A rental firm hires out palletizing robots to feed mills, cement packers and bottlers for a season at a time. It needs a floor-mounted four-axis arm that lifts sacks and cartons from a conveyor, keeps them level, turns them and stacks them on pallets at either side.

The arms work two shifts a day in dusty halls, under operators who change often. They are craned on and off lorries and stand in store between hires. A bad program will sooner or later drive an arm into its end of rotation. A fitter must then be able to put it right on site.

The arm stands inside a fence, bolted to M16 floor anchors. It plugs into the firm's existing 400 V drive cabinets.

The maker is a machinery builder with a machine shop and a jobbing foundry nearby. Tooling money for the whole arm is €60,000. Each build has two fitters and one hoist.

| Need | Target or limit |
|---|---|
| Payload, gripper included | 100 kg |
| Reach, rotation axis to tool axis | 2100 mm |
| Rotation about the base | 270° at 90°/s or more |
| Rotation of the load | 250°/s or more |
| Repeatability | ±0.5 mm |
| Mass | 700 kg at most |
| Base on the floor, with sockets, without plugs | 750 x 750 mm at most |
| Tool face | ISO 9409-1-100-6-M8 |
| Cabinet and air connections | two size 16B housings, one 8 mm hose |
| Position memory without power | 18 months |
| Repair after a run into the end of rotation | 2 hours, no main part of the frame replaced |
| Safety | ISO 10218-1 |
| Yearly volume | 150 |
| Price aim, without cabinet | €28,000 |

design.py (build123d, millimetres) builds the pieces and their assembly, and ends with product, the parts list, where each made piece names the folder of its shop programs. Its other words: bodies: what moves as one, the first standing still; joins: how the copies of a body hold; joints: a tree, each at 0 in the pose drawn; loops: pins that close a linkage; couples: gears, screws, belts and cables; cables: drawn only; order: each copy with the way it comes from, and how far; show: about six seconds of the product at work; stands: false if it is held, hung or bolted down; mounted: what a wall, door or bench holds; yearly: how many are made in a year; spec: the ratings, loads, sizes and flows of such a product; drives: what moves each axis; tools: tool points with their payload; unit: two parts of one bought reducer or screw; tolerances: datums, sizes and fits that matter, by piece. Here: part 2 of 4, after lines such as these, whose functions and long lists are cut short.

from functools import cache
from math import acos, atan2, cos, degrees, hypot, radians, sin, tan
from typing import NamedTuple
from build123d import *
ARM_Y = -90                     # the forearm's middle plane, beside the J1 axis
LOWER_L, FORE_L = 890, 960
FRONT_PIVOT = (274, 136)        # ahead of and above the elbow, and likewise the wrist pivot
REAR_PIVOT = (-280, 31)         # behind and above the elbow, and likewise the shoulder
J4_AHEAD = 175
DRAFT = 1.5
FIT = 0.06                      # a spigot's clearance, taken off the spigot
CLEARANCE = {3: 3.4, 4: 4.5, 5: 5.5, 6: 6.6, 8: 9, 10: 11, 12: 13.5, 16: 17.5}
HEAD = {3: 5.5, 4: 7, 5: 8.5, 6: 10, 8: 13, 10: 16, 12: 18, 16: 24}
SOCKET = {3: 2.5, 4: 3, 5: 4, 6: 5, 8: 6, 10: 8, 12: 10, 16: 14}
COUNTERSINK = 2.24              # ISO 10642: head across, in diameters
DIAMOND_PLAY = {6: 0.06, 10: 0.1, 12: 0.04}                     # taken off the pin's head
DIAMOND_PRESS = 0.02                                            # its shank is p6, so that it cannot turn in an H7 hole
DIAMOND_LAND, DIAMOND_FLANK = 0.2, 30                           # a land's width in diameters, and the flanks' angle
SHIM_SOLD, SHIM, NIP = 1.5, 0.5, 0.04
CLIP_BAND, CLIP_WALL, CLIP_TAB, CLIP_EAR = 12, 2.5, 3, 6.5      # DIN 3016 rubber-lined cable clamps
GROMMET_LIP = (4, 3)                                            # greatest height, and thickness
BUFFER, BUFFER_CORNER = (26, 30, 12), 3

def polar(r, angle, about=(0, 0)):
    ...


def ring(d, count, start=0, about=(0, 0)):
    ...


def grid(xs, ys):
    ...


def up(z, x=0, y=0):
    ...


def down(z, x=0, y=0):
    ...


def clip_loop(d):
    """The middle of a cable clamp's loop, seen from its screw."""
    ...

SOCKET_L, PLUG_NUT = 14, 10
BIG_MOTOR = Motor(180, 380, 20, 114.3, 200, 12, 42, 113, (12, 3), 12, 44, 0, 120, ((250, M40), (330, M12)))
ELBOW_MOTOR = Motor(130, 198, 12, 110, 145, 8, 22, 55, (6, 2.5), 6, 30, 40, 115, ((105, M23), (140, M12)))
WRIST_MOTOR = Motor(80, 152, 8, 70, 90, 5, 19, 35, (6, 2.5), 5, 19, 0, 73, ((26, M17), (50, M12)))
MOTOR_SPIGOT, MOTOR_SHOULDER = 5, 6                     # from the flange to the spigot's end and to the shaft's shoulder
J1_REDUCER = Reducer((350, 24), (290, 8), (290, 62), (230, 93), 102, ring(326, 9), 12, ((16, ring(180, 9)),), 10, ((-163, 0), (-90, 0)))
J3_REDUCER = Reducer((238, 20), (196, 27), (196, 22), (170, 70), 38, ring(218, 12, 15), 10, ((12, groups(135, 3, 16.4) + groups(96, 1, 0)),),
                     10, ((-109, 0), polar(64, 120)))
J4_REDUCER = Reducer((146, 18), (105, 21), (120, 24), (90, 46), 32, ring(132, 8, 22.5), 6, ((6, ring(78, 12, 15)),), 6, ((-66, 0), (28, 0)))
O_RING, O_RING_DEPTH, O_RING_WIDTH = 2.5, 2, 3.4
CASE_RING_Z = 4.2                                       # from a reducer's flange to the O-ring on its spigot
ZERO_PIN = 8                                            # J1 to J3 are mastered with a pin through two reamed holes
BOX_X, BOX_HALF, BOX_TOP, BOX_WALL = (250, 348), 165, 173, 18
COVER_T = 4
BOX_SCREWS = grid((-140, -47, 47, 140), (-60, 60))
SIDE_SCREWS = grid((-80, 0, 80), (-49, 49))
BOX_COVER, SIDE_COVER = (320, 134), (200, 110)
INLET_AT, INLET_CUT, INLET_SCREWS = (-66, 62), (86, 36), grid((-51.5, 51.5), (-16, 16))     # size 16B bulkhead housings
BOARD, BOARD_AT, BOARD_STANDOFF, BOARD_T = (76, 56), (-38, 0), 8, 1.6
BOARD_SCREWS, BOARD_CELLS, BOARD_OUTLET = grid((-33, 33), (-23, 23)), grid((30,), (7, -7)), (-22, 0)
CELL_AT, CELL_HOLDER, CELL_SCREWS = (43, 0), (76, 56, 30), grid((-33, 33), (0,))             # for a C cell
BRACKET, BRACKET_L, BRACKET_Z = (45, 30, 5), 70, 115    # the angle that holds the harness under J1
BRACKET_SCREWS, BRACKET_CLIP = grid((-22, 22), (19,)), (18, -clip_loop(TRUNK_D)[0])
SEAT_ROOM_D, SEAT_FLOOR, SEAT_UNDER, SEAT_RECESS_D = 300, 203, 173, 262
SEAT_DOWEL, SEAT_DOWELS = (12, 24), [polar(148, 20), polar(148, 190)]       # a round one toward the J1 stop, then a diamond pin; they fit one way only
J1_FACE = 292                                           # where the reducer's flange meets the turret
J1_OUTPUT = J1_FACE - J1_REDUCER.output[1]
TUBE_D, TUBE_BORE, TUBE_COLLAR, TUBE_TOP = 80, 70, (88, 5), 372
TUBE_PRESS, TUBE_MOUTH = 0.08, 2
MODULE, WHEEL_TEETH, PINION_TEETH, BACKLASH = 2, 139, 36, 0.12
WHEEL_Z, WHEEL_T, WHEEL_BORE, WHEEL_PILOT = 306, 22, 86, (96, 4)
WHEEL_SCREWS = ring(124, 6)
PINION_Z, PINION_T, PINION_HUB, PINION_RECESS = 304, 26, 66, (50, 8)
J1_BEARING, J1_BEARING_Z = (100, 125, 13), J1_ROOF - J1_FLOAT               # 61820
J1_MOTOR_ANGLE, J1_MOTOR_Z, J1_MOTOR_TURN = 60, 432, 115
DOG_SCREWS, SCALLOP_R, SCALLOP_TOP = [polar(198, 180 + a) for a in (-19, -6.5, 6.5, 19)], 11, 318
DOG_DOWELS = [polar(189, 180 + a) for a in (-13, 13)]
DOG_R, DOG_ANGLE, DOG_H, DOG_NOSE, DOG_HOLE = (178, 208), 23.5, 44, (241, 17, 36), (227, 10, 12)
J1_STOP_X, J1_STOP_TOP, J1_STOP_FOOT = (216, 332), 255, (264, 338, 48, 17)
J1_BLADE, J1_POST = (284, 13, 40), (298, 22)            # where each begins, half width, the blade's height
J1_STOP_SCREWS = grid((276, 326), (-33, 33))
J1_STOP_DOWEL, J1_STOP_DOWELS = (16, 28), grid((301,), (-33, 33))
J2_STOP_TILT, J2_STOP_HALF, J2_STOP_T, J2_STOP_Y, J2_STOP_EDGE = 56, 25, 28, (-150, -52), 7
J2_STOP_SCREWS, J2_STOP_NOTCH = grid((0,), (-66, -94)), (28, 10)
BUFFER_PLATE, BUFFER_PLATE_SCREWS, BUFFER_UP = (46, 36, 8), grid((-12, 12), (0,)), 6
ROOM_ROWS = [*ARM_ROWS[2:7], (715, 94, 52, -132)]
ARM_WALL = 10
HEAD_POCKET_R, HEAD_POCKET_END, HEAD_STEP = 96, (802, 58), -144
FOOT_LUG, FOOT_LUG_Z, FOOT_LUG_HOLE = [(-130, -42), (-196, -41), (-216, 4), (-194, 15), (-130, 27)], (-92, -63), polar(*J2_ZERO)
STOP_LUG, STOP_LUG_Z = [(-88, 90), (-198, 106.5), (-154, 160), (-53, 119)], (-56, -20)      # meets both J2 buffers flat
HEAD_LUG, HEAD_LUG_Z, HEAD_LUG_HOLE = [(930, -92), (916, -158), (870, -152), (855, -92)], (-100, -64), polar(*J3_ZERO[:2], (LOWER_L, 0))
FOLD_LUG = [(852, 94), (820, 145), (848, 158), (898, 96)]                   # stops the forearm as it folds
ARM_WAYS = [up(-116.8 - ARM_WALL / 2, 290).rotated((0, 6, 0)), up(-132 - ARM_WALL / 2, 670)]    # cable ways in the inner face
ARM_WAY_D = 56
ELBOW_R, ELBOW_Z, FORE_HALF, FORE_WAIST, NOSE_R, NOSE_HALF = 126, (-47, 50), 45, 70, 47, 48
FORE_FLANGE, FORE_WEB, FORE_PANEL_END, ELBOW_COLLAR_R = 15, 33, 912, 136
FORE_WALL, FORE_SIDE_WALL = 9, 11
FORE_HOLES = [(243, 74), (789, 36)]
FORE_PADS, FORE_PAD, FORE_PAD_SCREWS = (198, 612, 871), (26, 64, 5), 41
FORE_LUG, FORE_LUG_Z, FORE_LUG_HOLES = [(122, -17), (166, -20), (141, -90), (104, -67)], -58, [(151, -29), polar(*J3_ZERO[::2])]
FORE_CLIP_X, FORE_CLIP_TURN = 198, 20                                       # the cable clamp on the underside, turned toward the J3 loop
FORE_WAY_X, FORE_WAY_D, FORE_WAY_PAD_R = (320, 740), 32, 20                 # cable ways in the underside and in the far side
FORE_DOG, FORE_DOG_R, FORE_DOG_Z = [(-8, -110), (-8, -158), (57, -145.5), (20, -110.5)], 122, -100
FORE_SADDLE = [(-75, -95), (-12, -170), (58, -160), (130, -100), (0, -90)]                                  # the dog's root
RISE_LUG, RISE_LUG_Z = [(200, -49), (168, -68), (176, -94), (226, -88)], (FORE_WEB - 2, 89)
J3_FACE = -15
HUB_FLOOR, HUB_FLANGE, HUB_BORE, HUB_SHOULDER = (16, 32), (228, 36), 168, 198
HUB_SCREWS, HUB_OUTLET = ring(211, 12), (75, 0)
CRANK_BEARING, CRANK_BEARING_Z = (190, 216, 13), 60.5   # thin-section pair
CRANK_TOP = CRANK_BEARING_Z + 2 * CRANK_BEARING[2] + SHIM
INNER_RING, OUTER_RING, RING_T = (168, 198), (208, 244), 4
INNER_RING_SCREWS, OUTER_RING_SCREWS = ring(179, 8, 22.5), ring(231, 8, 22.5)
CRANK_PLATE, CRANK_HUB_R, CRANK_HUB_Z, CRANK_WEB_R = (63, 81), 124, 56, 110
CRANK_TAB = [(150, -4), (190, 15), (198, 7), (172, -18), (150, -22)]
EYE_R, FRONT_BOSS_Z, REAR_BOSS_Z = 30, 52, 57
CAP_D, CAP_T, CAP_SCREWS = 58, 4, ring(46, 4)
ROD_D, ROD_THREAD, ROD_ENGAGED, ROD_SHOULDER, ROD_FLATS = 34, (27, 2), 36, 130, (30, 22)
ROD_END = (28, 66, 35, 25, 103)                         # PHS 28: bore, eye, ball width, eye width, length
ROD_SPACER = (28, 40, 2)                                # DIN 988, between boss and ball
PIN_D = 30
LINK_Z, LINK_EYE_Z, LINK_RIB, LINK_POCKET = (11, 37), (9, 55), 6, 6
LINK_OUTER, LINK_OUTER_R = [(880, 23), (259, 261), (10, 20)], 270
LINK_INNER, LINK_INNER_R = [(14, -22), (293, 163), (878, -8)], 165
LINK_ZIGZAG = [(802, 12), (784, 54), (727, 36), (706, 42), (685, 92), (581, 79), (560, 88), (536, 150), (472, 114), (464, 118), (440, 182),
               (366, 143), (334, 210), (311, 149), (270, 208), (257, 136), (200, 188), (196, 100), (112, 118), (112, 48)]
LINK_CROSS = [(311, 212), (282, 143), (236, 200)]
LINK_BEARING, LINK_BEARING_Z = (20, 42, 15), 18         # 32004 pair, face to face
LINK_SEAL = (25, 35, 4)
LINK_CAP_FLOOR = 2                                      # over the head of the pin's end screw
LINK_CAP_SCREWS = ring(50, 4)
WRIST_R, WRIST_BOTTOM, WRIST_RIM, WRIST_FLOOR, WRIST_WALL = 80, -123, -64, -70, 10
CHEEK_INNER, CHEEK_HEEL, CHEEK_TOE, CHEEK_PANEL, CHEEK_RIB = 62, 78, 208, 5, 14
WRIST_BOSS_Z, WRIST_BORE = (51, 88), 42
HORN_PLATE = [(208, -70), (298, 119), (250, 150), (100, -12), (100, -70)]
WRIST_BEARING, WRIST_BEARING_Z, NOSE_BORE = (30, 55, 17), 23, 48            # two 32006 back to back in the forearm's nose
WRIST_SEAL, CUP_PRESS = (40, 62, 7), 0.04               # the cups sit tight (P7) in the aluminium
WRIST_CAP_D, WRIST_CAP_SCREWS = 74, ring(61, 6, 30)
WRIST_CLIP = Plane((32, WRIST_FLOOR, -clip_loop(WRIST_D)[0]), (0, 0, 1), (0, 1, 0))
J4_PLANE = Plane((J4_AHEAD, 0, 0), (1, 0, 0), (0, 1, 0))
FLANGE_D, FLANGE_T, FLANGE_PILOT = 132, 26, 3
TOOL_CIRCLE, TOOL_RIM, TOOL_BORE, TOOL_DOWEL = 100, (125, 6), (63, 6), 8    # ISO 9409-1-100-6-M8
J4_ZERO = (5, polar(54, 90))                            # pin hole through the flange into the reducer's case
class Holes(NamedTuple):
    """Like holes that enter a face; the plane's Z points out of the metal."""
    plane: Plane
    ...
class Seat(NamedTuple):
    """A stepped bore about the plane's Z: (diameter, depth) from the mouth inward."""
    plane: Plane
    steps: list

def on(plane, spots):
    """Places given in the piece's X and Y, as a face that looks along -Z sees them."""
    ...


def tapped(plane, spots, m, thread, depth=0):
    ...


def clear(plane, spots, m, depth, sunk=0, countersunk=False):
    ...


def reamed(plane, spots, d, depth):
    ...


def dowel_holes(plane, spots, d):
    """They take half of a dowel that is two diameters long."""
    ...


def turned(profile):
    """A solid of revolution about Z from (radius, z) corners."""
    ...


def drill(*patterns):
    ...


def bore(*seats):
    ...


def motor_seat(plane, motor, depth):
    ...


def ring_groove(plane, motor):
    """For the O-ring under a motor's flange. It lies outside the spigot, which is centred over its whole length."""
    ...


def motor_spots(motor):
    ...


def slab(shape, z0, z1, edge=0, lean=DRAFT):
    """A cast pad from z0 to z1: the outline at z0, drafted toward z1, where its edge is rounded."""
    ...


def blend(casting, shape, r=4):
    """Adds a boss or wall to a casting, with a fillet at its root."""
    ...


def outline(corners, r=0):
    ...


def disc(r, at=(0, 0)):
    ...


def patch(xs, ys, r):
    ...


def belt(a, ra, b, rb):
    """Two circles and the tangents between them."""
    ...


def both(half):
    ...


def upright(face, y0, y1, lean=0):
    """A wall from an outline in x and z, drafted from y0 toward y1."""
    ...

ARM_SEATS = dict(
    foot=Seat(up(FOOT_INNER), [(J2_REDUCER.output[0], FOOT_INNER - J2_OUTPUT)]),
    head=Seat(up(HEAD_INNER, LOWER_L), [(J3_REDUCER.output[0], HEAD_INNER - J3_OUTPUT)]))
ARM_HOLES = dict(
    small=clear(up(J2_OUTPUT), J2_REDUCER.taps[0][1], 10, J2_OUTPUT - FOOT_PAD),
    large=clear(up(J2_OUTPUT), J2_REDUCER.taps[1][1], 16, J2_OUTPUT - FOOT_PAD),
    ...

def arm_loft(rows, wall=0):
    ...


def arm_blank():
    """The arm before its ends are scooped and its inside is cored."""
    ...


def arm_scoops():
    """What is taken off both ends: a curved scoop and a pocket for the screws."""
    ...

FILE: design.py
@cache
def arm_room():
    """The hollow from pocket to pocket."""
    with BuildPart() as room:
        add(arm_loft(ROOM_ROWS, ARM_WALL))
        for x, half, z in ((ROOM_ROWS[0][0] + 10, 66, (-122, -190)), (HEAD_POCKET_END[0] - 40, 36, (HEAD_STEP - 6, -214))):
            with BuildSketch(Plane.YZ.offset(x)):
                add(patch(both(half), z, 12))
            extrude(amount=-95)
        with Locations(*ARM_WAYS):
            Cylinder(ARM_WAY_D / 2, 3 * ARM_WALL)
    return room.part


@cache
def arm_lugs():
    return [slab(outline(corners, 5), *z, 0, 0) for corners, z in ((FOOT_LUG, FOOT_LUG_Z), (STOP_LUG, STOP_LUG_Z), (HEAD_LUG, HEAD_LUG_Z), (FOLD_LUG, HEAD_LUG_Z))]


def make_lower_arm():
    with BuildPart() as arm:
        add(arm_blank())
        add(arm_lugs())
        add(arm_scoops(), mode=Mode.SUBTRACT)
        add(arm_room(), mode=Mode.SUBTRACT)
        bore(*ARM_SEATS.values())
        drill(*ARM_HOLES.values())
    return arm.part


# ================================================================ forearm
def fore_edge(inset=0):
    return (16, ELBOW_R - 3 - inset), (FORE_L / 2, FORE_WAIST - inset), (FORE_L, NOSE_R - 1.5 - inset)


def fore_outline(inset=0):
    edge = fore_edge(inset)
    with BuildSketch() as shape:
        with BuildLine():
            ThreePointArc(*edge)
            ThreePointArc(*[(x, -y) for x, y in edge])
            for x, y in edge[::2]:
                Line((x, y), (x, -y))
        make_face()
    return shape.sketch


def fore_field(inset, clear_r, end):
    """The forearm's side within a margin, between the elbow and the nose."""
    with BuildSketch() as field:
        add(fore_outline(inset))
        Circle(clear_r, mode=Mode.SUBTRACT)
        add(patch((end, FORE_L + 1), both(NOSE_R), 0), mode=Mode.SUBTRACT)
        fillet(field.vertices(), 8)
    return field.sketch


def fore_flank(x, side):
    """The tangent plane on the forearm's back (side 1) or underside (side -1)."""
    arc = Edge.make_three_point_arc(*[(along, side * half) for along, half in fore_edge()])
    t = (x - fore_edge()[0][0]) / (FORE_L - fore_edge()[0][0])
    along = arc.tangent_at(t)
    return Plane(arc.position_at(t), along, (-side * along.Y, side * along.X, 0))


def fore_pad_plane(x, side=1):
    """The face of a cable clamp's pad."""
    return fore_flank(x, side).offset(FORE_PAD[2] - 1)


FORE_CLIP = Plane(fore_pad_plane(FORE_CLIP_X, -1).location * Rot(0, 0, 90 + FORE_CLIP_TURN))
FORE_WAYS = [fore_flank(FORE_WAY_X[0], -1), up(FORE_WEB - FORE_WALL + FORE_SIDE_WALL, FORE_WAY_X[1])]
NOSE_STEPS = [WRIST_SEAL[1:], (WRIST_BEARING[1] - CUP_PRESS, NOSE_HALF - WRIST_BEARING_Z)]
NOSE_TOP = Plane((FORE_L, NOSE_R, 0), (1, 0, 0), (0, 1, 0))
FORE_SEATS = dict(
    reducer=Seat(down(ELBOW_Z[0]), [(J3_REDUCER.flange[0] + 1, J3_FACE - ELBOW_Z[0]), (J3_REDUCER.spigot[0], HUB_FLOOR[0] - ELBOW_Z[0])]),
    hub=Seat(up(ELBOW_Z[1]), [(HUB_FLANGE[0] + 1, ELBOW_Z[1] - HUB_FLANGE[1]), (CRANK_BEARING[0] + 2 * O_RING_WIDTH, ELBOW_Z[1] - HUB_FLANGE[1] + O_RING_DEPTH),
                              (CRANK_BEARING[0], ELBOW_Z[1] - HUB_FLOOR[0])]),
    far=Seat(up(NOSE_HALF, FORE_L), [*NOSE_STEPS, (NOSE_BORE, NOSE_HALF + WRIST_BEARING_Z)]),
    near=Seat(down(-NOSE_HALF, FORE_L), NOSE_STEPS))
FORE_DRILLING = dict(
    reducer=tapped(down(J3_FACE), J3_REDUCER.screws, 10, 23),
    dowel=dowel_holes(down(J3_FACE), J3_REDUCER.dowels[:1], J3_REDUCER.dowel),
    lug=tapped(down(FORE_LUG_Z), FORE_LUG_HOLES[:1], 8, 14),
    zero=reamed(down(FORE_LUG_Z), FORE_LUG_HOLES[1:], ZERO_PIN, 14),
    hub=tapped(up(HUB_FLANGE[1]), HUB_SCREWS, 6, 16),
    grease=tapped(NOSE_TOP, [(0, 0)], 8, 14, NOSE_R - NOSE_BORE / 2 + 2),
    clip=tapped(FORE_CLIP, [(0, 0)], 5, 9),
    **{f"way {k}": Holes(plane.offset(1), [(0, 0)], FORE_WAY_D, 17) for k, plane in enumerate(FORE_WAYS, 1)},
    **{f"pad {x}": tapped(fore_pad_plane(x), grid((0,), both(FORE_PAD_SCREWS / 2)), 5, 7) for x in FORE_PADS})


@cache
def fore_skin():
    with BuildPart() as fore:
        for side in (-1, 1):
            add(slab(fore_outline(), 0, side * FORE_HALF, 3, 1))
        for side in (-1, 1):
            add(slab(fore_field(FORE_FLANGE, ELBOW_COLLAR_R, FORE_PANEL_END), side * (FORE_HALF + 1), side * FORE_WEB, 3, 5), mode=Mode.SUBTRACT)
        for x, r, (near, far) in ((0, ELBOW_R, ELBOW_Z), (FORE_L, NOSE_R, both(NOSE_HALF))):
            lean = far * tan(radians(1))
            add(Pos(x, 0) * turned([(0, near), (r - lean, near), (r, 0), (r - lean, far), (0, far)]))
        add(slab(outline(FORE_LUG, 5), -FORE_WEB + 2, FORE_LUG_Z, 2))
        add(slab(outline(FORE_SADDLE, 4), 0, ELBOW_Z[0], 0, 1))
        add(slab(outline(FORE_DOG, 4) - disc(FORE_DOG_R), 0, FORE_DOG_Z, 0, 1))
        add(slab(outline(RISE_LUG, 4), *RISE_LUG_Z, 0, 1))
        add(FORE_WAYS[1].location * slab(disc(FORE_WAY_PAD_R), -FORE_WALL / 2, 0, 0, 5))
        for plane in [*map(fore_pad_plane, FORE_PADS), fore_pad_plane(FORE_CLIP_X, -1)]:
            with BuildSketch(plane):
                RectangleRounded(*FORE_PAD[:2], 9)
            extrude(amount=-2 * FORE_PAD[2])
    return fore.part


@cache
def fore_room():
    with BuildPart() as room:
        extrude(fore_field(FORE_SIDE_WALL, ELBOW_R + 8, FORE_PANEL_END - 6), FORE_WEB - FORE_WALL, both=True)
        fillet(room.edges().filter_by(Plane.XY), 5)
        for x, d in FORE_HOLES:
            with Locations((x, 0)):
                Cylinder(d / 2, 2 * FORE_HALF)
    return room.part


def make_forearm():
    with BuildPart() as fore:
        add(fore_skin())
        add(fore_room(), mode=Mode.SUBTRACT)
        bore(*FORE_SEATS.values())
        drill(*FORE_DRILLING.values())
    return fore.part


# ================================================================ bell crank and rear link
CRANK_SEATS = dict(
    hub=Seat(up(CRANK_TOP), [(CRANK_BEARING[1], CRANK_TOP - CRANK_BEARING_Z), (OUTER_RING[0], CRANK_TOP - CRANK_HUB_Z)]),
    front=Seat(up(CRANK_TOP, *FRONT_PIVOT), [(PIN_D, CRANK_TOP - FRONT_BOSS_Z)]),
    rear=Seat(up(CRANK_TOP, *REAR_PIVOT), [(PIN_D, CRANK_TOP - REAR_BOSS_Z)]))
CRANK_HOLES = dict(
    ring=tapped(up(CRANK_TOP), OUTER_RING_SCREWS, 5, 10),
    rear=tapped(up(CRANK_TOP, *REAR_PIVOT), CAP_SCREWS, 4, 10),
    front=tapped(down(FRONT_BOSS_Z, *FRONT_PIVOT), CAP_SCREWS, 4, 10))
CRANK_PARTING = sum(CRANK_PLATE) / 2


def boss(at, r, z0, z1, parting):
    """A round boss, drafted both ways from the parting."""
    lean = tan(radians(DRAFT))
    return Pos(*at) * turned([(0, z0), (r - (parting - z0) * lean, z0), (r, parting), (r - (z1 - parting) * lean, z1), (0, z1)])


@cache
def crank_skin():
    with BuildPart() as crank:
        web = outline([polar(EYE_R - 2, 100, FRONT_PIVOT), polar(EYE_R - 2, 100, REAR_PIVOT), polar(EYE_R - 2, 250, REAR_PIVOT),
                       polar(CRANK_WEB_R, 250), polar(CRANK_WEB_R, 311), polar(EYE_R - 2, 311, FRONT_PIVOT)])
        for z in CRANK_PLATE:
            add(slab(web, CRANK_PARTING, z, 2, 3))
            add(slab(outline(CRANK_TAB, 3), CRANK_PARTING, z, 0, 3))
        add(boss((0, 0), CRANK_HUB_R, CRANK_HUB_Z, CRANK_TOP, CRANK_PARTING))
        add(boss(FRONT_PIVOT, EYE_R, FRONT_BOSS_Z, CRANK_TOP, CRANK_PARTING))
        add(boss(REAR_PIVOT, EYE_R, REAR_BOSS_Z, CRANK_TOP, CRANK_PARTING))
    return crank.part


def make_bell_crank():
    with BuildPart() as crank:
        add(crank_skin())
        bore(*CRANK_SEATS.values())
        drill(*CRANK_HOLES.values())
    return crank.part


# The upper eye opens toward the lower arm; the lower one stands beside its anchor and opens the other way.
LINK_DEPTH = LINK_BEARING_Z + 2 * LINK_BEARING[2] - LINK_EYE_Z[0]
LINK_FACES = dict(upper=down(LINK_EYE_Z[0], LOWER_L), lower=up(LINK_EYE_Z[1]))
LINK_SEATS = {eye: Seat(face, [(LINK_BEARING[1], LINK_DEPTH)]) for eye, face in LINK_FACES.items()}
LINK_SHOULDERS = dict(upper=Seat(up(LINK_EYE_Z[1], LOWER_L), [(LINK_SEAL[1], 8)]), lower=Seat(down(LINK_EYE_Z[0]), [(LINK_SEAL[1], 8)]))
LINK_HOLES = {eye: tapped(face, LINK_CAP_SCREWS, 4, 8) for eye, face in LINK_FACES.items()}
LINK_PARTING = sum(LINK_Z) / 2


@cache
def link_skin():
    with BuildSketch() as bow:
        Polygon(*LINK_OUTER, *LINK_INNER, align=None)
        for corner, r in ((LINK_OUTER[1], LINK_OUTER_R), (LINK_INNER[1], LINK_INNER_R)):
            fillet(bow.vertices().sort_by_distance((*corner, 0))[0], r)
    with BuildSketch() as pockets:
        add(bow.sketch)
        offset(amount=-LINK_RIB - 1, kind=Kind.INTERSECTION)
        with Locations((0, 0), (LOWER_L, 0)):
            Circle(EYE_R + 12, mode=Mode.SUBTRACT)
        for line in (LINK_ZIGZAG, LINK_CROSS):
            for a, b in zip(line, line[1:]):
                add(belt(a, LINK_RIB / 2, b, LINK_RIB / 2), mode=Mode.SUBTRACT)
    rounded = [Face(f.outer_wire().offset_2d(-3, kind=Kind.INTERSECTION).offset_2d(3)) for f in pockets.faces() if f.area > 250]
    with BuildPart() as link:
        for z, way in zip(LINK_Z, (1, -1)):
            add(slab(bow.sketch, LINK_PARTING, z, 2, 3))
            for pocket in rounded:
                add(slab(pocket, z, z + way * LINK_POCKET, 2, 3), mode=Mode.SUBTRACT)
        for x in (0, LOWER_L):
            add(boss((x, 0), EYE_R + 1, *LINK_EYE_Z, LINK_PARTING))
    return link.part

def make_rear_link():
    with BuildPart() as link:
        add(link_skin())
        bore(*LINK_SEATS.values(), *LINK_SHOULDERS.values())
        drill(*LINK_HOLES.values())
    return link.part


# ================================================================ wrist
def j4_face(y, way):
    return Plane((J4_AHEAD, y, 0), (1, 0, 0), (0, way, 0))


WRIST_AIR = (84, -90)           # the tool's air outlet in the far cheek
J4_PORT = (J4_AHEAD, -96)       # grease goes in here and out through the tool flange
WRIST_SEATS = dict(
    far=Seat(up(WRIST_BOSS_Z[1]), [(WRIST_BORE, WRIST_BOSS_Z[1] - WRIST_BOSS_Z[0])]),
    near=Seat(down(-WRIST_BOSS_Z[1]), [(WRIST_BORE, WRIST_BOSS_Z[1] - WRIST_BOSS_Z[0])]),
    horn=Seat(up(CRANK_TOP, *FRONT_PIVOT), [(PIN_D, CRANK_TOP - FRONT_BOSS_Z)]),
    reducer=Seat(j4_face(WRIST_BOTTOM, -1), [(J4_REDUCER.spigot[0], J4_REDUCER.spigot[1] + 12)]),
    motor=motor_seat(j4_face(WRIST_FLOOR, 1), WRIST_MOTOR, WRIST_FLOOR - WRIST_BOTTOM - J4_REDUCER.spigot[1] - 12))
WRIST_HOLES = dict(
    shaft=tapped(down(-WRIST_BOSS_Z[1]), WRIST_CAP_SCREWS, 5, 14),
    air=tapped(up(WRIST_R - CHEEK_PANEL), [WRIST_AIR], 12, WRIST_R - CHEEK_PANEL - CHEEK_INNER, WRIST_R - CHEEK_PANEL - CHEEK_INNER),
    grease=tapped(up(WRIST_R - CHEEK_PANEL), [J4_PORT], 8, 11, 28),
    clip=tapped(WRIST_CLIP, [(0, 0)], 5, 8, 10),
    horn=tapped(down(FRONT_BOSS_Z, *FRONT_PIVOT), CAP_SCREWS, 4, 10),
    reducer=tapped(j4_face(WRIST_BOTTOM, -1), J4_REDUCER.screws, 6, 16),
    dowel=dowel_holes(j4_face(WRIST_BOTTOM, -1), J4_REDUCER.dowels[:1], J4_REDUCER.dowel),
    motor=tapped(j4_face(WRIST_FLOOR, 1), motor_spots(WRIST_MOTOR), 5, 12))


def cheek_corners():
    return [polar(NOSE_R - 2, 62), (CHEEK_TOE, WRIST_RIM), (J4_AHEAD + WRIST_R + 1, WRIST_RIM), (J4_AHEAD + WRIST_R + 1, WRIST_BOTTOM),
            (CHEEK_HEEL, WRIST_BOTTOM), polar(NOSE_R - 2, 232)]


def wrist_plan(r, y0, y1, rear):
    """An upright prism, round about J4 at the front and square at the rear."""
    with BuildPart() as prism:
        with BuildSketch(J4_PLANE.offset(y0)):
            Circle(r)
            add(patch((rear - J4_AHEAD, 0), both(r), 0))
        extrude(amount=y1 - y0)
    return prism.part


@cache
def wrist_skin():
    with BuildPart() as wrist:
        for side in (-1, 1):
            add(slab(outline([(x, y - 3 * (y == WRIST_BOTTOM)) for x, y in cheek_corners()]), 0, side * WRIST_R, 0, 1))
        add(wrist_plan(WRIST_R, WRIST_BOTTOM, NOSE_R, -NOSE_R), mode=Mode.INTERSECT)
        # the cradle between the cheeks, open at the rear for the forearm's nose
        with BuildPart(mode=Mode.PRIVATE) as cradle:
            add(wrist_plan(WRIST_R - WRIST_WALL, WRIST_FLOOR, NOSE_R + 1, -NOSE_R - 1))
            extrude(outline([(J4_AHEAD - WRIST_R + 10, WRIST_FLOOR), (J4_AHEAD - WRIST_R + 10, WRIST_BOTTOM + 14), (CHEEK_HEEL + 6, WRIST_BOTTOM + 14),
                             (CHEEK_HEEL - 40, WRIST_FLOOR)]), CHEEK_INNER, both=True)
            extrude(patch((-NOSE_R - 1, J4_AHEAD + WRIST_R), (WRIST_BOTTOM, NOSE_R + 1), 0), CHEEK_INNER, both=True, mode=Mode.INTERSECT)
        add(cradle.part, mode=Mode.SUBTRACT)
        with BuildSketch() as panel:
            add(outline([cheek_corners()[0], (CHEEK_TOE + CHEEK_RIB, WRIST_RIM - 8), (CHEEK_TOE + CHEEK_RIB, WRIST_BOTTOM), *cheek_corners()[4:]]))
            offset(amount=-CHEEK_RIB, kind=Kind.INTERSECTION)
            Circle(NOSE_R + 7, mode=Mode.SUBTRACT)
            fillet(panel.vertices(), 4)
        for side in (-1, 1):
            add(slab(panel.sketch, side * (WRIST_R + 1), side * (WRIST_R - CHEEK_PANEL), 2, 5), mode=Mode.SUBTRACT)
            blend(wrist, slab(disc(NOSE_R + 1), side * WRIST_BOSS_Z[0], side * WRIST_BOSS_Z[1], 2, 1), 2)
        with BuildSketch() as horn:
            add(outline(HORN_PLATE))
            add(panel.sketch, mode=Mode.SUBTRACT)
        add(slab(horn.faces().sort_by(SortBy.AREA)[-1], CHEEK_INNER - 4, WRIST_R - 2, 0, 2))
        blend(wrist, slab(disc(EYE_R + 0.5, FRONT_PIVOT), FRONT_BOSS_Z, CRANK_TOP, 0, 1), 2)
    return wrist.part


def make_wrist():
    with BuildPart() as wrist:
        add(wrist_skin())
        bore(*WRIST_SEATS.values())
        ring_groove(WRIST_SEATS["motor"].plane, WRIST_MOTOR)
        drill(*WRIST_HOLES.values())
    return wrist.part


# ================================================================ turned pieces; each stands on its Z axis
def sleeve(bore_d, d, z0, z1, edge=0.5):
    """A plain ring with broken edges."""
    with BuildPart() as part:
        add(turned([(bore_d / 2, z0), (d / 2, z0), (d / 2, z1), (bore_d / 2, z1)]))
        if edge:
            chamfer(part.edges().filter_by(GeomType.CIRCLE), edge)
    return part.part


def stepped(steps, z0=0, edge=0.5):
    """The outline of a shaft from (diameter, length) steps, with every outer edge broken."""
    profile, z = [], z0
    for k, (d, length) in enumerate(steps):
        rises = k == 0 or steps[k - 1][0] < d
        falls = k == len(steps) - 1 or steps[k + 1][0] < d
        profile += [(d / 2 - edge, z), (d / 2, z + edge)] if rises else [(d / 2, z)]
        z += length
        profile += [(d / 2, z - edge), (d / 2 - edge, z)] if falls else [(d / 2, z)]
    return profile


def shaft(steps, z0=0, edge=0.5):
    profile = stepped(steps, z0, edge)
    return turned([(0, z0), *profile, (0, profile[-1][1])])


SLIP = 0.03                     # clearance of a pin in its eye, taken off the pin
ROD_PIN = [(CAP_D, CAP_T), (PIN_D - SLIP, CRANK_TOP - FRONT_BOSS_Z - 1), (ROD_END[0] - SLIP, ROD_SPACER[2] + ROD_END[2] + 0.5)]
LINK_PIN = [(CAP_D, CAP_T), (PIN_D - SLIP, CRANK_TOP - REAR_BOSS_Z), (LINK_SEAL[0], REAR_BOSS_Z - LINK_BEARING_Z - 2 * LINK_BEARING[2]),
            (LINK_BEARING[0], 2 * LINK_BEARING[2] - 0.5)]
PIN_HEAD_HOLES = clear(down(-CAP_T), CAP_SCREWS, 4, CAP_T, countersunk=True)
ROD_PIN_END = tapped(up(sum(l for d, l in ROD_PIN[1:])), [(0, 0)], 12, 24)
LINK_PIN_END = tapped(up(sum(l for d, l in LINK_PIN[1:])), [(0, 0)], 8, 20)


def make_rod_pin():
    """Its flat head is the black cap on the bell crank's front eye and on the wrist's horn; its end screw clamps ball, spacer and boss."""
    with BuildPart() as pin:
        add(shaft(ROD_PIN, -CAP_T))
        drill(PIN_HEAD_HOLES, ROD_PIN_END)
    return pin.part


def make_link_pin():
    with BuildPart() as pin:
        add(shaft(LINK_PIN, -CAP_T))
        drill(PIN_HEAD_HOLES, LINK_PIN_END)
    return pin.part


LINK_CAP = [(CAP_D + 2, CAP_T), (LINK_BEARING[1] - FIT, LINK_BEARING_Z - LINK_EYE_Z[0] - SHIM)]
LINK_CAP_ROOM = Seat(up(LINK_CAP[1][1]), [(LINK_BEARING[1] - 6, LINK_CAP[1][1] + CAP_T - LINK_CAP_FLOOR)])
LINK_CAP_HOLES = clear(down(-CAP_T), LINK_CAP_SCREWS, 4, CAP_T, countersunk=True)
# The wrist's shaft is pressed into the near cheek and screwed to it by its head. The cap slides in the far cheek; its screw draws it
# onto the shim at the shaft's end, so that both cones are clamped between shaft and cap, whatever the fork's width.
WRIST_CONE, WRIST_FIT, WRIST_CAP_GAP, WRIST_END = WRIST_BEARING_Z + WRIST_BEARING[2], 0.02, 1, (28, 35)
WRIST_LAND = (WRIST_SEAL[0], WRIST_BOSS_Z[0] - WRIST_CONE)
WRIST_SHAFT = [(WRIST_CAP_D, CAP_T), (WRIST_BORE + WRIST_FIT, WRIST_BOSS_Z[1] - WRIST_BOSS_Z[0]), WRIST_LAND,
               (WRIST_BEARING[0], 2 * WRIST_CONE - 1), (WRIST_END[0] - WRIST_FIT, WRIST_END[1])]
WRIST_SHAFT_HOLES = clear(down(-CAP_T), WRIST_CAP_SCREWS, 5, CAP_T, countersunk=True)
WRIST_SHAFT_END = tapped(up(sum(l for d, l in WRIST_SHAFT[1:])), [(0, 0)], 12, 26)
WRIST_CAP = [(WRIST_CAP_D, CAP_T), (WRIST_BORE - WRIST_FIT, WRIST_SHAFT[1][1] + WRIST_CAP_GAP), WRIST_LAND]
WRIST_CAP_ROOM = Seat(up(WRIST_CAP[1][1] + WRIST_LAND[1]), [(WRIST_END[0], WRIST_END[1] - 1 + SHIM)])
WRIST_CAP_HOLES = clear(down(-CAP_T), [(0, 0)], 12, sum(l for d, l in WRIST_CAP) - WRIST_CAP_ROOM.steps[0][1], countersunk=True)


def make_link_cap():
    with BuildPart() as cap:
        add(shaft(LINK_CAP, -CAP_T))
        bore(LINK_CAP_ROOM)
        drill(LINK_CAP_HOLES)
    return cap.part


def make_wrist_cap():
    with BuildPart() as cap:
        add(shaft(WRIST_CAP, -CAP_T))
        bore(WRIST_CAP_ROOM)
        drill(WRIST_CAP_HOLES)
    return cap.part


def make_wrist_shaft():
    """Its flat head is the black cap on the wrist's near cheek."""
    with BuildPart() as pin:
        add(shaft(WRIST_SHAFT, -CAP_T))
        drill(WRIST_SHAFT_HOLES, WRIST_SHAFT_END)
    return pin.part


FLANGE = [TOOL_RIM, (FLANGE_D, FLANGE_T - TOOL_RIM[1])]
FLANGE_WEB = FLANGE_T - FLANGE_PILOT - TOOL_BORE[1]
FLANGE_SEATS = dict(pilot=Seat(up(FLANGE_T), [(J4_REDUCER.output[0], FLANGE_PILOT)]), tool=Seat(down(0), [TOOL_BORE]))
FLANGE_HOLES = dict(
    output=clear(down(0), J4_REDUCER.taps[0][1], 6, FLANGE_T, 9),
    output_dowel=reamed(down(TOOL_BORE[1]), J4_REDUCER.dowels[1:], J4_REDUCER.dowel, FLANGE_WEB + 2),
    tool=tapped(down(0), ring(TOOL_CIRCLE, 6), 8, 14),
    tool_dowel=reamed(down(0), [polar(TOOL_CIRCLE / 2, 30)], TOOL_DOWEL, 10),
    zero=reamed(down(0), J4_ZERO[1:], J4_ZERO[0], FLANGE_T + 2),
    drain=tapped(down(TOOL_BORE[1]), [(0, 0)], 8, FLANGE_WEB, FLANGE_WEB))


def make_tool_flange():
    with BuildPart() as flange:
        add(shaft(FLANGE, 0, 1))
        bore(*FLANGE_SEATS.values())
        drill(*FLANGE_HOLES.values())
    return flange.part


HUB = [(CRANK_BEARING[0] - FIT, HUB_FLANGE[1] - HUB_FLOOR[0]), (HUB_FLANGE[0], ELBOW_Z[1] - HUB_FLANGE[1]),
       (HUB_SHOULDER, CRANK_BEARING_Z - ELBOW_Z[1]), (CRANK_BEARING[0], CRANK_TOP - CRANK_BEARING_Z)]
HUB_SEAT = Seat(up(CRANK_TOP), [(HUB_BORE, CRANK_TOP - HUB_FLOOR[1]), (ELBOW_MOTOR.spigot, CRANK_TOP - HUB_FLOOR[0])])
HUB_HOLES = dict(
    flange=clear(up(ELBOW_Z[1]), HUB_SCREWS, 6, ELBOW_Z[1] - HUB_FLANGE[1], 6.5),
    motor=tapped(up(HUB_FLOOR[1]), motor_spots(ELBOW_MOTOR), 8, 10, 12.5),      # blind: the grease lies behind
    outlet=tapped(up(HUB_FLOOR[1]), [HUB_OUTLET], 8, HUB_FLOOR[1] - HUB_FLOOR[0], HUB_FLOOR[1] - HUB_FLOOR[0]),
    ring=tapped(up(CRANK_TOP), INNER_RING_SCREWS, 5, 10))


def make_elbow_hub():
    """Seat of the J3 motor and journal of the bell crank."""
    with BuildPart() as hub:
        add(shaft(HUB, HUB_FLOOR[0]))
        bore(HUB_SEAT)
        ring_groove(up(HUB_FLOOR[1]), ELBOW_MOTOR)
        drill(*HUB_HOLES.values())
    return hub.part


TUBE_BOTTOM = SEAT_UNDER
TUBE = [(TUBE_D + TUBE_PRESS, J1_OUTPUT - TUBE_COLLAR[1] - TUBE_BOTTOM), TUBE_COLLAR, (TUBE_D, TUBE_TOP - J1_OUTPUT)]


def make_cable_tube():
    """Both mouths are bevelled for the harness."""
    with BuildPart() as tube:
        add(shaft(TUBE, 0, 1))
        with Locations((0, 0, (TUBE_TOP - TUBE_BOTTOM) / 2)):
            Cylinder(TUBE_BORE / 2, TUBE_TOP - TUBE_BOTTOM, mode=Mode.SUBTRACT)
        chamfer(tube.edges().filter_by(GeomType.CIRCLE).sort_by(SortBy.RADIUS)[:2], TUBE_MOUTH)
    return tube.part


ROD_NECK = ROD_SHOULDER - (ROD_END[4] - ROD_ENGAGED)
ROD_STEPS = [(ROD_THREAD[0], ROD_NECK), (ROD_D, FORE_L - 2 * ROD_SHOULDER), (ROD_THREAD[0], ROD_NECK)]
ROD_START = ROD_END[4] - ROD_ENGAGED
ROD_FLATS_AT = FORE_L - ROD_SHOULDER - ROD_FLATS[1]


def make_upper_rod():
    """Right-hand thread at the top, left-hand at the wrist: turning it by its flats levels the flange."""
    with BuildPart() as rod:
        add(shaft(ROD_STEPS, ROD_START, 1.5))
        with Locations(*[(0, y, ROD_FLATS_AT) for y in both(ROD_D / 2)]):
            Box(ROD_D, ROD_D - ROD_FLATS[0], ROD_FLATS[1], mode=Mode.SUBTRACT)
    return rod.part


# ================================================================ the J1 spur stage
def gear_outline(teeth):
    """Involute teeth of 20 degrees; one tooth stands on +X."""
    pitch, pressure = MODULE * teeth / 2, radians(20)
    base, root, tip = pitch * cos(pressure), pitch - 1.25 * MODULE, pitch + MODULE

    def half(r):
        a = acos(min(base / r, 1))
        return 90 / teeth + degrees(tan(pressure) - pressure - tan(a) + a - BACKLASH / (2 * pitch))

    edges = []
    for k in range(teeth):
        a = 360 * k / teeth
        edges += [Edge.make_three_point_arc(*[polar(r, a + side * half(r)) for r in (root, pitch, tip)]) for side in (-1, 1)]
        edges += [Edge.make_line(polar(tip, a - half(tip)), polar(tip, a + half(tip))),
                  Edge.make_line(polar(root, a + half(root)), polar(root, a + 360 / teeth - half(root)))]
    return Face(Wire(edges))


WHEEL_HUB = [(J1_BEARING[0] + 6, J1_BEARING_Z - WHEEL_Z - WHEEL_T), (J1_BEARING[0], J1_BEARING[2])]
WHEEL_L = WHEEL_T + sum(l for d, l in WHEEL_HUB)
WHEEL_SEAT = Seat(down(0), [WHEEL_PILOT, (WHEEL_BORE, WHEEL_L)])
WHEEL_HOLES = clear(up(WHEEL_T), WHEEL_SCREWS, 8, WHEEL_T, 8.5)
KEYWAY = (BIG_MOTOR.key[0], BIG_MOTOR.shaft / 2 + BIG_MOTOR.key[1] + 0.3)       # DIN 6885
PINION_L = J1_MOTOR_Z - MOTOR_SHOULDER - PINION_Z       # its hub reaches the shoulder of the motor's shaft
PINION_SEATS = dict(shaft=Seat(up(PINION_L), [(BIG_MOTOR.shaft, PINION_L)]), washer=Seat(down(0), [PINION_RECESS]))
PINION_WASHER = [(PINION_RECESS[0] - 1, PINION_RECESS[1] - 1), (BIG_MOTOR.shaft - FIT, J1_MOTOR_Z - BIG_MOTOR.reach - PINION_Z - PINION_RECESS[1] - 0.5)]
PINION_WASHER_HOLE = clear(down(0), [(0, 0)], BIG_MOTOR.end_screw, sum(l for d, l in PINION_WASHER), countersunk=True)


def make_j1_wheel():
    with BuildPart() as wheel:
        extrude(gear_outline(WHEEL_TEETH), WHEEL_T, dir=(0, 0, 1))
        add(shaft([(WHEEL_HUB[0][0], WHEEL_HUB[0][1] + 1), WHEEL_HUB[1]], WHEEL_T - 1))
        bore(WHEEL_SEAT)
        drill(WHEEL_HOLES)
    return wheel.part


def make_j1_pinion():
    with BuildPart() as pinion:
        extrude(gear_outline(PINION_TEETH), PINION_T, dir=(0, 0, 1))
        add(shaft([(PINION_HUB, PINION_L - PINION_T + 1)], PINION_T - 1))
        bore(*PINION_SEATS.values())
        Box(KEYWAY[1], KEYWAY[0], PINION_L, align=(Align.MIN, Align.CENTER, Align.MIN), mode=Mode.SUBTRACT)
    return pinion.part


def make_pinion_washer():
    """The screw in the shaft's end draws it against the pinion, and the pinion against the shaft's shoulder."""
    with BuildPart() as washer:
        add(shaft(PINION_WASHER))
        drill(PINION_WASHER_HOLE)
    return washer.part


# ================================================================ stops, milled from bar
DOG_HOLES = dict(screws=clear(down(-DOG_H), DOG_SCREWS, 8, DOG_H, 8), dowels=reamed(up(0), DOG_DOWELS, SEAT_DOWEL[0], 15),
                 nose=Holes(up(DOG_NOSE[2] - DOG_H), [(-DOG_HOLE[0], 0)], *DOG_HOLE[1:]))
STOP_CORNER = 11                # left by the cutter


def dog_outline():
    with BuildSketch() as plan:
        Circle(DOG_R[1])
        Circle(DOG_R[0], mode=Mode.SUBTRACT)
        add(patch((-DOG_NOSE[0], 0), both(DOG_R[1] * sin(radians(DOG_ANGLE))), 0), mode=Mode.INTERSECT)
        add(patch((-DOG_NOSE[0], -DOG_R[0] - 10), both(DOG_NOSE[1]), 0))
        fillet(plan.vertices().filter_by(lambda v: abs(v.Y) < DOG_NOSE[1] + 1 and 5 - DOG_NOSE[0] < v.X < -DOG_R[0] - 15), STOP_CORNER)
    return plan.sketch


def make_j1_dog():
    """Hangs under the turret's rim, and meets the block on the base's box."""
    with BuildPart() as dog:
        extrude(dog_outline(), -DOG_H)
        with BuildSketch() as step:
            add(patch((-DOG_NOSE[0], -DOG_R[1] - 2), both(DOG_NOSE[1] + STOP_CORNER), 0))
        extrude(amount=DOG_NOSE[2] - DOG_H, mode=Mode.SUBTRACT)
        drill(*DOG_HOLES.values())
    return dog.part


J1_STOP_H = J1_STOP_TOP - BOX_TOP
J1_STOP_HOLES = dict(screws=clear(up(J1_STOP_FOOT[3]), J1_STOP_SCREWS, 10, J1_STOP_FOOT[3], 10.5),
                     dowels=reamed(up(J1_STOP_FOOT[3]), J1_STOP_DOWELS, J1_STOP_DOWEL[0], J1_STOP_FOOT[3] + 2))
J1_SLOT_Z, J1_SLOT_R = (J1_STOP_FOOT[3], J1_STOP_H - J1_BLADE[2]), 10


def j1_stop_foot():
    return patch(J1_STOP_FOOT[:2], both(J1_STOP_FOOT[2]), 0)


def j1_stop_blade():
    side = [(J1_STOP_X[0], J1_BLADE[1]), J1_BLADE[:2], J1_POST, (J1_STOP_X[1], J1_POST[1])]
    with BuildSketch() as plan:
        Polygon(*[(x, -y) for x, y in side], *side[::-1], align=None)
        fillet(plan.vertices().filter_by(lambda v: v.X == J1_BLADE[0]), STOP_CORNER)
    return plan.sketch


def make_j1_stop():
    """A slot frees the blade from the foot, so that it can bend."""
    with BuildPart() as stop:
        extrude(j1_stop_foot(), J1_STOP_FOOT[3], dir=(0, 0, 1))
        add(slab(j1_stop_blade(), J1_STOP_FOOT[3], J1_STOP_H, 0, 0))
        add(upright(patch((0, J1_POST[0]), J1_SLOT_Z, J1_SLOT_R), *both(J1_STOP_FOOT[2])), mode=Mode.SUBTRACT)
        drill(*J1_STOP_HOLES.values())
    return stop.part


STOP_LUG_Y = ARM_Y + sum(STOP_LUG_Z) / 2
J2_STOP_HOLES = dict(seat=clear(up(J2_STOP_T), J2_STOP_SCREWS, 12, J2_STOP_T, 12),
                     buffer=clear(up(J2_STOP_T, 0, STOP_LUG_Y), BUFFER_PLATE_SCREWS, 10, J2_STOP_T, 10.5))
J2_STOP_SIDE = [(-J2_STOP_HALF, 0), (J2_STOP_HALF - J2_STOP_EDGE, 0), (J2_STOP_HALF, J2_STOP_EDGE), (J2_STOP_HALF, J2_STOP_T), (-J2_STOP_HALF, J2_STOP_T)]
BUFFER_PLATE_HOLES = tapped(up(BUFFER_PLATE[2]), BUFFER_PLATE_SCREWS, 10, BUFFER_PLATE[2], BUFFER_PLATE[2])


def make_j2_stop():
    """The lug on the lower arm's foot meets its buffer just past the backward end of J2."""
    with BuildPart() as stop:
        add(upright(outline(J2_STOP_SIDE), *J2_STOP_Y))
        drill(*J2_STOP_HOLES.values())
    return stop.part


def make_buffer_plate():
    """The J2 stop's buffer is glued to it, and is changed with it."""
    return flat(patch(both(BUFFER_PLATE[0] / 2), both(BUFFER_PLATE[1] / 2), 3), BUFFER_PLATE[2], (BUFFER_PLATE_SCREWS, BUFFER_PLATE_HOLES.tap))


def make_buffer():
    with BuildPart() as pad:
        extrude(patch(both(BUFFER[0] / 2), both(BUFFER[1] / 2), BUFFER_CORNER), BUFFER[2])
    return pad.part


# ================================================================ cut pieces and the board
def flat(shape, thickness, *holes):
    with BuildPart() as plate:
        with BuildSketch():
            add(shape)
            for spots, d in holes:
                with Locations(*spots):
                    Circle(d / 2, mode=Mode.SUBTRACT)
        extrude(amount=thickness)
    return plate.part


def about(centre, spots):
    return [(centre[0] + x, centre[1] + y) for x, y in spots]


INLET_SPOTS = [spot for x in INLET_AT for spot in about((x, 0), INLET_SCREWS)]
AIR_AT, AIR_D = (0, 34), 12.5
COVER_TAPS = dict(inlets=tapped(up(COVER_T), INLET_SPOTS, 4, COVER_T, COVER_T),
                  board=tapped(up(COVER_T), about(BOARD_AT, BOARD_SCREWS) + about(CELL_AT, CELL_SCREWS), 3, COVER_T, COVER_T))


def make_connector_plate():
    with BuildPart() as plate:
        with BuildSketch() as blank:
            RectangleRounded(*BOX_COVER, 6)
            with Locations(*[(x, 0) for x in INLET_AT]):
                RectangleRounded(*INLET_CUT, 3, mode=Mode.SUBTRACT)
        add(flat(blank.sketch, COVER_T, (BOX_SCREWS, CLEARANCE[5]), ([AIR_AT], AIR_D), (INLET_SPOTS, 4)))
    return plate.part


def make_battery_cover():
    with BuildPart() as plate:
        add(flat(patch(both(SIDE_COVER[0] / 2), both(SIDE_COVER[1] / 2), 6), COVER_T, (SIDE_SCREWS, CLEARANCE[5]), (COVER_TAPS["board"].spots, 3)))
    return plate.part


def make_inner_ring():
    return flat(disc(INNER_RING[1] / 2), RING_T, ([(0, 0)], INNER_RING[0]), (INNER_RING_SCREWS, CLEARANCE[5]))


def make_outer_ring():
    return flat(disc(OUTER_RING[1] / 2), RING_T, ([(0, 0)], OUTER_RING[0]), (OUTER_RING_SCREWS, CLEARANCE[5]))


BRACKET_HOLES = dict(wall=clear(Plane((BRACKET[2], 0, 0), (0, 1, 0), (1, 0, 0)), BRACKET_SCREWS, 6, BRACKET[2]),
                     clip=tapped(down(0), [BRACKET_CLIP], 5, BRACKET[2], BRACKET[2]))


def make_cable_bracket():
    """Sawn from angle; it takes the pull and twist of J1 off the inlets' contacts."""
    reach, height, wall = BRACKET
    with BuildPart() as bracket:
        with BuildSketch(Plane.XZ):
            Polygon((0, 0), (reach, 0), (reach, wall), (wall, wall), (wall, height), (0, height), align=None)
        extrude(amount=BRACKET_L / 2, both=True)
        drill(*BRACKET_HOLES.values())
    return bracket.part


def make_backup_board():
    """Shares the backup cell among the four absolute encoders."""
    return flat(patch(both(BOARD[0] / 2), both(BOARD[1] / 2), 0), BOARD_T, (BOARD_SCREWS, 3.2))


# ================================================================ bought: motors and reducers
def rotor_profile(m, gap=0):
    core, end = 0.27 * m.frame + gap, m.length - m.cap - 0.2 * m.frame
    return [(m.shaft / 2 + 3 + gap, -MOTOR_SHOULDER), (m.shaft / 2 + 3 + gap, 2 * m.flange - gap), (core, 2 * m.flange - gap), (core, 0.7 * end + gap),
            (m.shaft / 2 + gap, 0.7 * end + gap), (m.shaft / 2 + gap, 0.85 * end - gap), (core, 0.85 * end - gap), (core, 0.9 * end + gap),
            (m.shaft / 4 + gap, 0.9 * end + gap), (m.shaft / 4 + gap, end + gap), (0, end + gap)]


def motor_case(m):
    """Flange on z = 0; the sockets look along -Y."""
    with BuildPart() as case:
        with BuildSketch():
            Rectangle(m.frame, m.frame)
            Circle(m.circle / 2 + 1.25 * m.screw, mode=Mode.INTERSECT)
        extrude(amount=m.flange)
        with BuildSketch() as body:
            Rectangle(m.frame - 6, m.frame - 6)
            with Locations(*grid(both(m.frame / 2 - 3), both(m.frame / 2 - 3))):
                Circle(m.cove, mode=Mode.SUBTRACT)
        extrude(amount=m.length - m.cap)
        chamfer(case.faces().sort_by(Axis.Z)[-1].edges(), 1)
        if m.cap:
            add(shaft([(0.66 * m.frame, m.cap + 1)], m.length - m.cap - 1, 1))
        add(shaft([(m.spigot - FIT, MOTOR_SPIGOT + 1)], -MOTOR_SPIGOT))
        for z, plug in m.plugs:
            with BuildSketch(Plane((0, 4 - m.frame / 2, z), (1, 0, 0), (0, -1, 0))):
                Circle(plug.thread / 2)
            extrude(amount=SOCKET_L + 4)
        add(turned([(0, -MOTOR_SHOULDER), *rotor_profile(m, 0.05)]), mode=Mode.SUBTRACT)
        drill(clear(up(m.flange), motor_spots(m), m.screw, m.flange))
    return case.part


def motor_rotor(m):
    """Shaft with its key, rotor and brake disc."""
    with BuildPart() as rotor:
        add(turned([(0, -m.reach), (m.shaft / 2 - 0.5, -m.reach), (m.shaft / 2 - 0.01, 0.5 - m.reach), (m.shaft / 2 - 0.01, -MOTOR_SHOULDER), *rotor_profile(m)]))
        with Locations((0, 0, 2 - m.reach)):
            Box(m.shaft / 2 + m.key[1], m.key[0] - 0.04, 0.7 * m.reach, align=(Align.MIN, Align.CENTER, Align.MIN))
        drill(tapped(down(-m.reach), [(0, 0)], m.end_screw, 2.5 * m.end_screw))
    return rotor.part


def output_profile(r, gap=0):
    """The carrier, with the ridge on which the main bearings run."""
    radius, top = r.output[0] / 2 - FIT / 2 + gap, r.spigot[1]
    ridge = (r.output[0] + min(r.spigot[0], r.nose[0])) / 4 + gap
    return [(radius, -r.output[1]), (radius, -r.flange[1] - gap), (ridge, -r.flange[1] - gap), (ridge, gap), (radius, gap), (radius, top)]


def reducer_groove(r):
    return r.spigot[0] - 2 * O_RING_DEPTH


def output_groove(r):
    return r.bore + 8


def reducer_case(r, sunk=0, zero=()):
    """Mounting face on z = 0, the motor toward +Z."""
    with BuildPart() as case:
        add(shaft([(r.nose[0], r.nose[1]), r.flange, (r.spigot[0] - FIT, r.spigot[1])], -r.flange[1] - r.nose[1]))
        add(turned([(0, -r.output[1]), *output_profile(r, 0.05), (0, r.spigot[1])]), mode=Mode.SUBTRACT)
        add(Pos(0, 0, CASE_RING_Z) * sleeve(reducer_groove(r), r.spigot[0], *both(O_RING_WIDTH / 2), 0), mode=Mode.SUBTRACT)
        drill(Holes(down(-r.flange[1]), on(down(0), r.screws), CLEARANCE[r.screw], r.flange[1], counterbore=(HEAD[r.screw] + 0.5, sunk) if sunk else ()))
        drill(reamed(down(-r.flange[1]), r.dowels[:1], r.dowel, r.flange[1]))
        if zero:
            drill(reamed(down(-r.flange[1] - r.nose[1]), zero[1:], zero[0], 10))
    return case.part


def output_dowel(r):
    return dowel_holes(down(-r.output[1]), r.dowels[1:], r.dowel)


def output_taps(r):
    return [tapped(down(-r.output[1]), spots, m, 2.2 * m) for m, spots in r.taps]


SUN_FLANGE, SUN_LOW = (142, 16), -50        # the J1 reducer's centre gear


def reducer_output(r):
    with BuildPart() as output:
        add(turned([(r.bore / 2, -r.output[1]), *output_profile(r), (r.bore / 2, r.spigot[1])]))
        add(sleeve(output_groove(r), output_groove(r) + 2 * O_RING_WIDTH, -r.output[1], O_RING_DEPTH - r.output[1], 0), mode=Mode.SUBTRACT)
        drill(*output_taps(r), output_dowel(r))
        if r is J1_REDUCER:
            add(sleeve(r.bore - 2, SUN_FLANGE[0] + 2, WHEEL_Z - J1_FACE - SUN_FLANGE[1] - 0.05, r.spigot[1], 0), mode=Mode.SUBTRACT)
            add(sleeve(WHEEL_BORE + 2, r.bore + 2, SUN_LOW - 6, SUN_LOW - 0.05, 0))
    return output.part


SUN_TAPS = tapped(up(WHEEL_Z - J1_FACE), WHEEL_SCREWS, 8, SUN_FLANGE[1], SUN_FLANGE[1])


def centre_gear():
    with BuildPart() as sun:
        low = WHEEL_Z - J1_FACE - SUN_FLANGE[1]
        add(shaft([(J1_REDUCER.bore - 0.1, low - SUN_LOW), SUN_FLANGE, (WHEEL_PILOT[0] - FIT, WHEEL_PILOT[1] - 0.5)], SUN_LOW))
        Cylinder(WHEEL_BORE / 2, -4 * SUN_LOW, mode=Mode.SUBTRACT)
        drill(SUN_TAPS)
    return sun.part


def input_gear(m, r, stem):
    """Sold with the reducer. The motor's shaft ends on z = 0; the teeth on the stem are not drawn."""
    hub = 0.7 * m.reach
    with BuildPart() as gear:
        add(shaft([(0.62 * r.bore, stem - 8), (r.bore - 0.1, hub + 8)], -stem))
        Cylinder(m.shaft / 2, hub, align=(Align.CENTER, Align.CENTER, Align.MIN), mode=Mode.SUBTRACT)
        Box(m.shaft / 2 + m.key[1] + 0.3, m.key[0], hub, align=(Align.MIN, Align.CENTER, Align.MIN), mode=Mode.SUBTRACT)
        drill(clear(up(0), [(0, 0)], m.end_screw, stem))
    return gear.part


# ================================================================ bought: standard parts
def key_socket(m, z, depth):
    with BuildPart() as socket:
        with BuildSketch(Plane.XY.offset(z)):
            RegularPolygon(SOCKET[m] / 2, 6, major_radius=False)
        extrude(amount=-depth)
    return socket.part

@cache
def cap_screw(m, length):
    with BuildPart() as screw:
        add(turned([(0, -length), (m / 2 - 0.6, -length), (m / 2, 0.6 - length), (m / 2, 0), (HEAD[m] / 2, 0), (HEAD[m] / 2, 0.9 * m), (HEAD[m] / 2 - 0.09 * m, m), (0, m)]))
        add(key_socket(m, m, 0.55 * m), mode=Mode.SUBTRACT)
    return screw.part


@cache
def sunk_screw(m, length):
    head = COUNTERSINK * m / 2
    with BuildPart() as screw:
        add(turned([(0, -length), (m / 2 - 0.5, -length), (m / 2, 0.5 - length), (m / 2, m / 2 - head), (head, 0), (0, 0)]))
        add(key_socket(max(size for size in SOCKET if size < m), 0, 0.44 * m), mode=Mode.SUBTRACT)
    return screw.part


@cache
def set_screw(m, length):
    with BuildPart() as screw:
        add(turned([(0, -length), (m / 2 - 0.6, -length), (m / 2, 0.6 - length), (m / 2, 0), (0, 0)]))
        add(key_socket(m // 2, 0, 0.5 * m), mode=Mode.SUBTRACT)
    return screw.part


def bearing_ring(size, outer):
    """Either ring of a rolling bearing; the rollers are drawn as a ridge on the inner one."""
    d, outside, width = size
    part, gap = (d + outside) / 4, 0.03 * outer
    race = [(part + gap, 0), (part + gap, 0.25 * width - gap), (part + 0.1 * (outside - d) + gap, 0.25 * width - gap),
            (part + 0.1 * (outside - d) + gap, 0.75 * width + gap), (part + gap, 0.75 * width + gap), (part + gap, width)]
    r = outside / 2 if outer else d / 2
    return turned([(r, 0), *race, (r, width)])


def lip_seal(size):
    d, outside, width = size
    return turned([(d / 2, 0), (d / 2 + 2, 0), (d / 2 + 3, width - 2), (outside / 2 - 2, width - 2), (outside / 2 - 2, 0), (outside / 2, 0), (outside / 2, width),
                   (d / 2 + 1.5, width), (d / 2, 2)])


def grease_seal(size):
    """A slim lip seal; its lip is drawn at its free size, 1 mm under the shaft's."""
    d, outside, width = size
    return turned([(d / 2 - 0.5, 0), (d / 2 + 0.7, 0), (d / 2 + 1.8, width - 1.5), (outside / 2 - 1.2, width - 1.5), (outside / 2 - 1.2, 0), (outside / 2 + 0.1, 0),
                   (outside / 2 + 0.1, width), (d / 2 + 0.7, width), (d / 2 - 0.5, 1)])


def o_ring(d):
    with BuildPart() as cord:
        Torus((d + O_RING) / 2, O_RING / 2)
    return cord.part


def shim(bore_d, d, thickness=SHIM + NIP):
    return sleeve(bore_d + 0.1, d - 0.1, 0, thickness, 0)


@cache
def dowel(d, length):
    return shaft([(d, length)], 0, 0.1 * d)


@cache
def diamond_pin(d):
    """Its round shank is pressed in. Its head bears on two lands, at +Y and -Y, and leaves its hole free along X."""
    r, shank, land = d / 2, (d + DIAMOND_PRESS) / 2, DIAMOND_LAND * d / 2
    side = [(land, -r), (land + r * tan(radians(DIAMOND_FLANK)), 0), (land, r)]
    with BuildPart() as pin:
        with BuildSketch():
            Polygon(*side, *[(-x, -y) for x, y in side], align=None)
        extrude(amount=2 * d)
        add(dowel(d - DIAMOND_PLAY[d], 2 * d), mode=Mode.INTERSECT)
        add(turned([(0, 0), (0.8 * r, 0), (shank, 0.2 * r), (shank, d - 1), (0, d - 1)]))
    return pin.part


def grommet(cable_d, hole, wall):
    """Slit, so that it goes round the laid cables; its groove lies about z = 0, and the hole squeezes it onto them."""
    height, lip = min(GROMMET_LIP[0], hole / 10), GROMMET_LIP[1]
    half = [(hole / 2 + 0.3, wall / 2), (hole / 2 + height, wall / 2), (hole / 2 + height - 1, wall / 2 + lip), (cable_d / 2 + 2, wall / 2 + lip), (cable_d / 2 - 0.5, wall / 2)]
    with BuildPart() as ring_part:
        add(turned(half + [(r, -z) for r, z in half[::-1]]))
        Box(hole, 1, 2 * wall, align=(Align.MIN, Align.CENTER, Align.CENTER), mode=Mode.SUBTRACT)
    return ring_part.part


def cable_clip(d):
    """Its screw stands on the origin, its loop along Y."""
    x, _, z = clip_loop(d)
    with BuildPart() as clip:
        add(flat(patch((-CLIP_EAR, x), both(CLIP_BAND / 2), 0), CLIP_TAB, ([(0, 0)], CLEARANCE[5])))
        with Locations(Pos(x, 0, z) * Rot(90, 0, 0)):
            Cylinder(z, CLIP_BAND)
            Cylinder(d / 2, CLIP_BAND, mode=Mode.SUBTRACT)
    return clip.part


def earth_lug():
    with BuildPart() as lug:
        add(flat(patch((-6, 6), (-6, 20), 3), 1, ([(0, 0)], CLEARANCE[6])))
        with Locations(Pos(0, 15, 3.5) * Rot(90, 0, 0)):
            Cylinder(3.2, 10)
    return lug.part


def hexagon(across, z0, z1):
    with BuildPart() as prism:
        with BuildSketch(Plane.XY.offset(z0)):
            RegularPolygon(across / 2, 6, major_radius=False)
        extrude(amount=z1 - z0)
        add(shaft([(1.16 * across, z1 - z0)], z0, 0.08 * across), mode=Mode.INTERSECT)
    return prism.part


def rod_end_ball():
    with BuildPart() as ball:
        Sphere(0.86 * ROD_END[0])
        add(sleeve(ROD_END[0], ROD_END[1], *both(ROD_END[2] / 2), 0), mode=Mode.INTERSECT)
    return ball.part
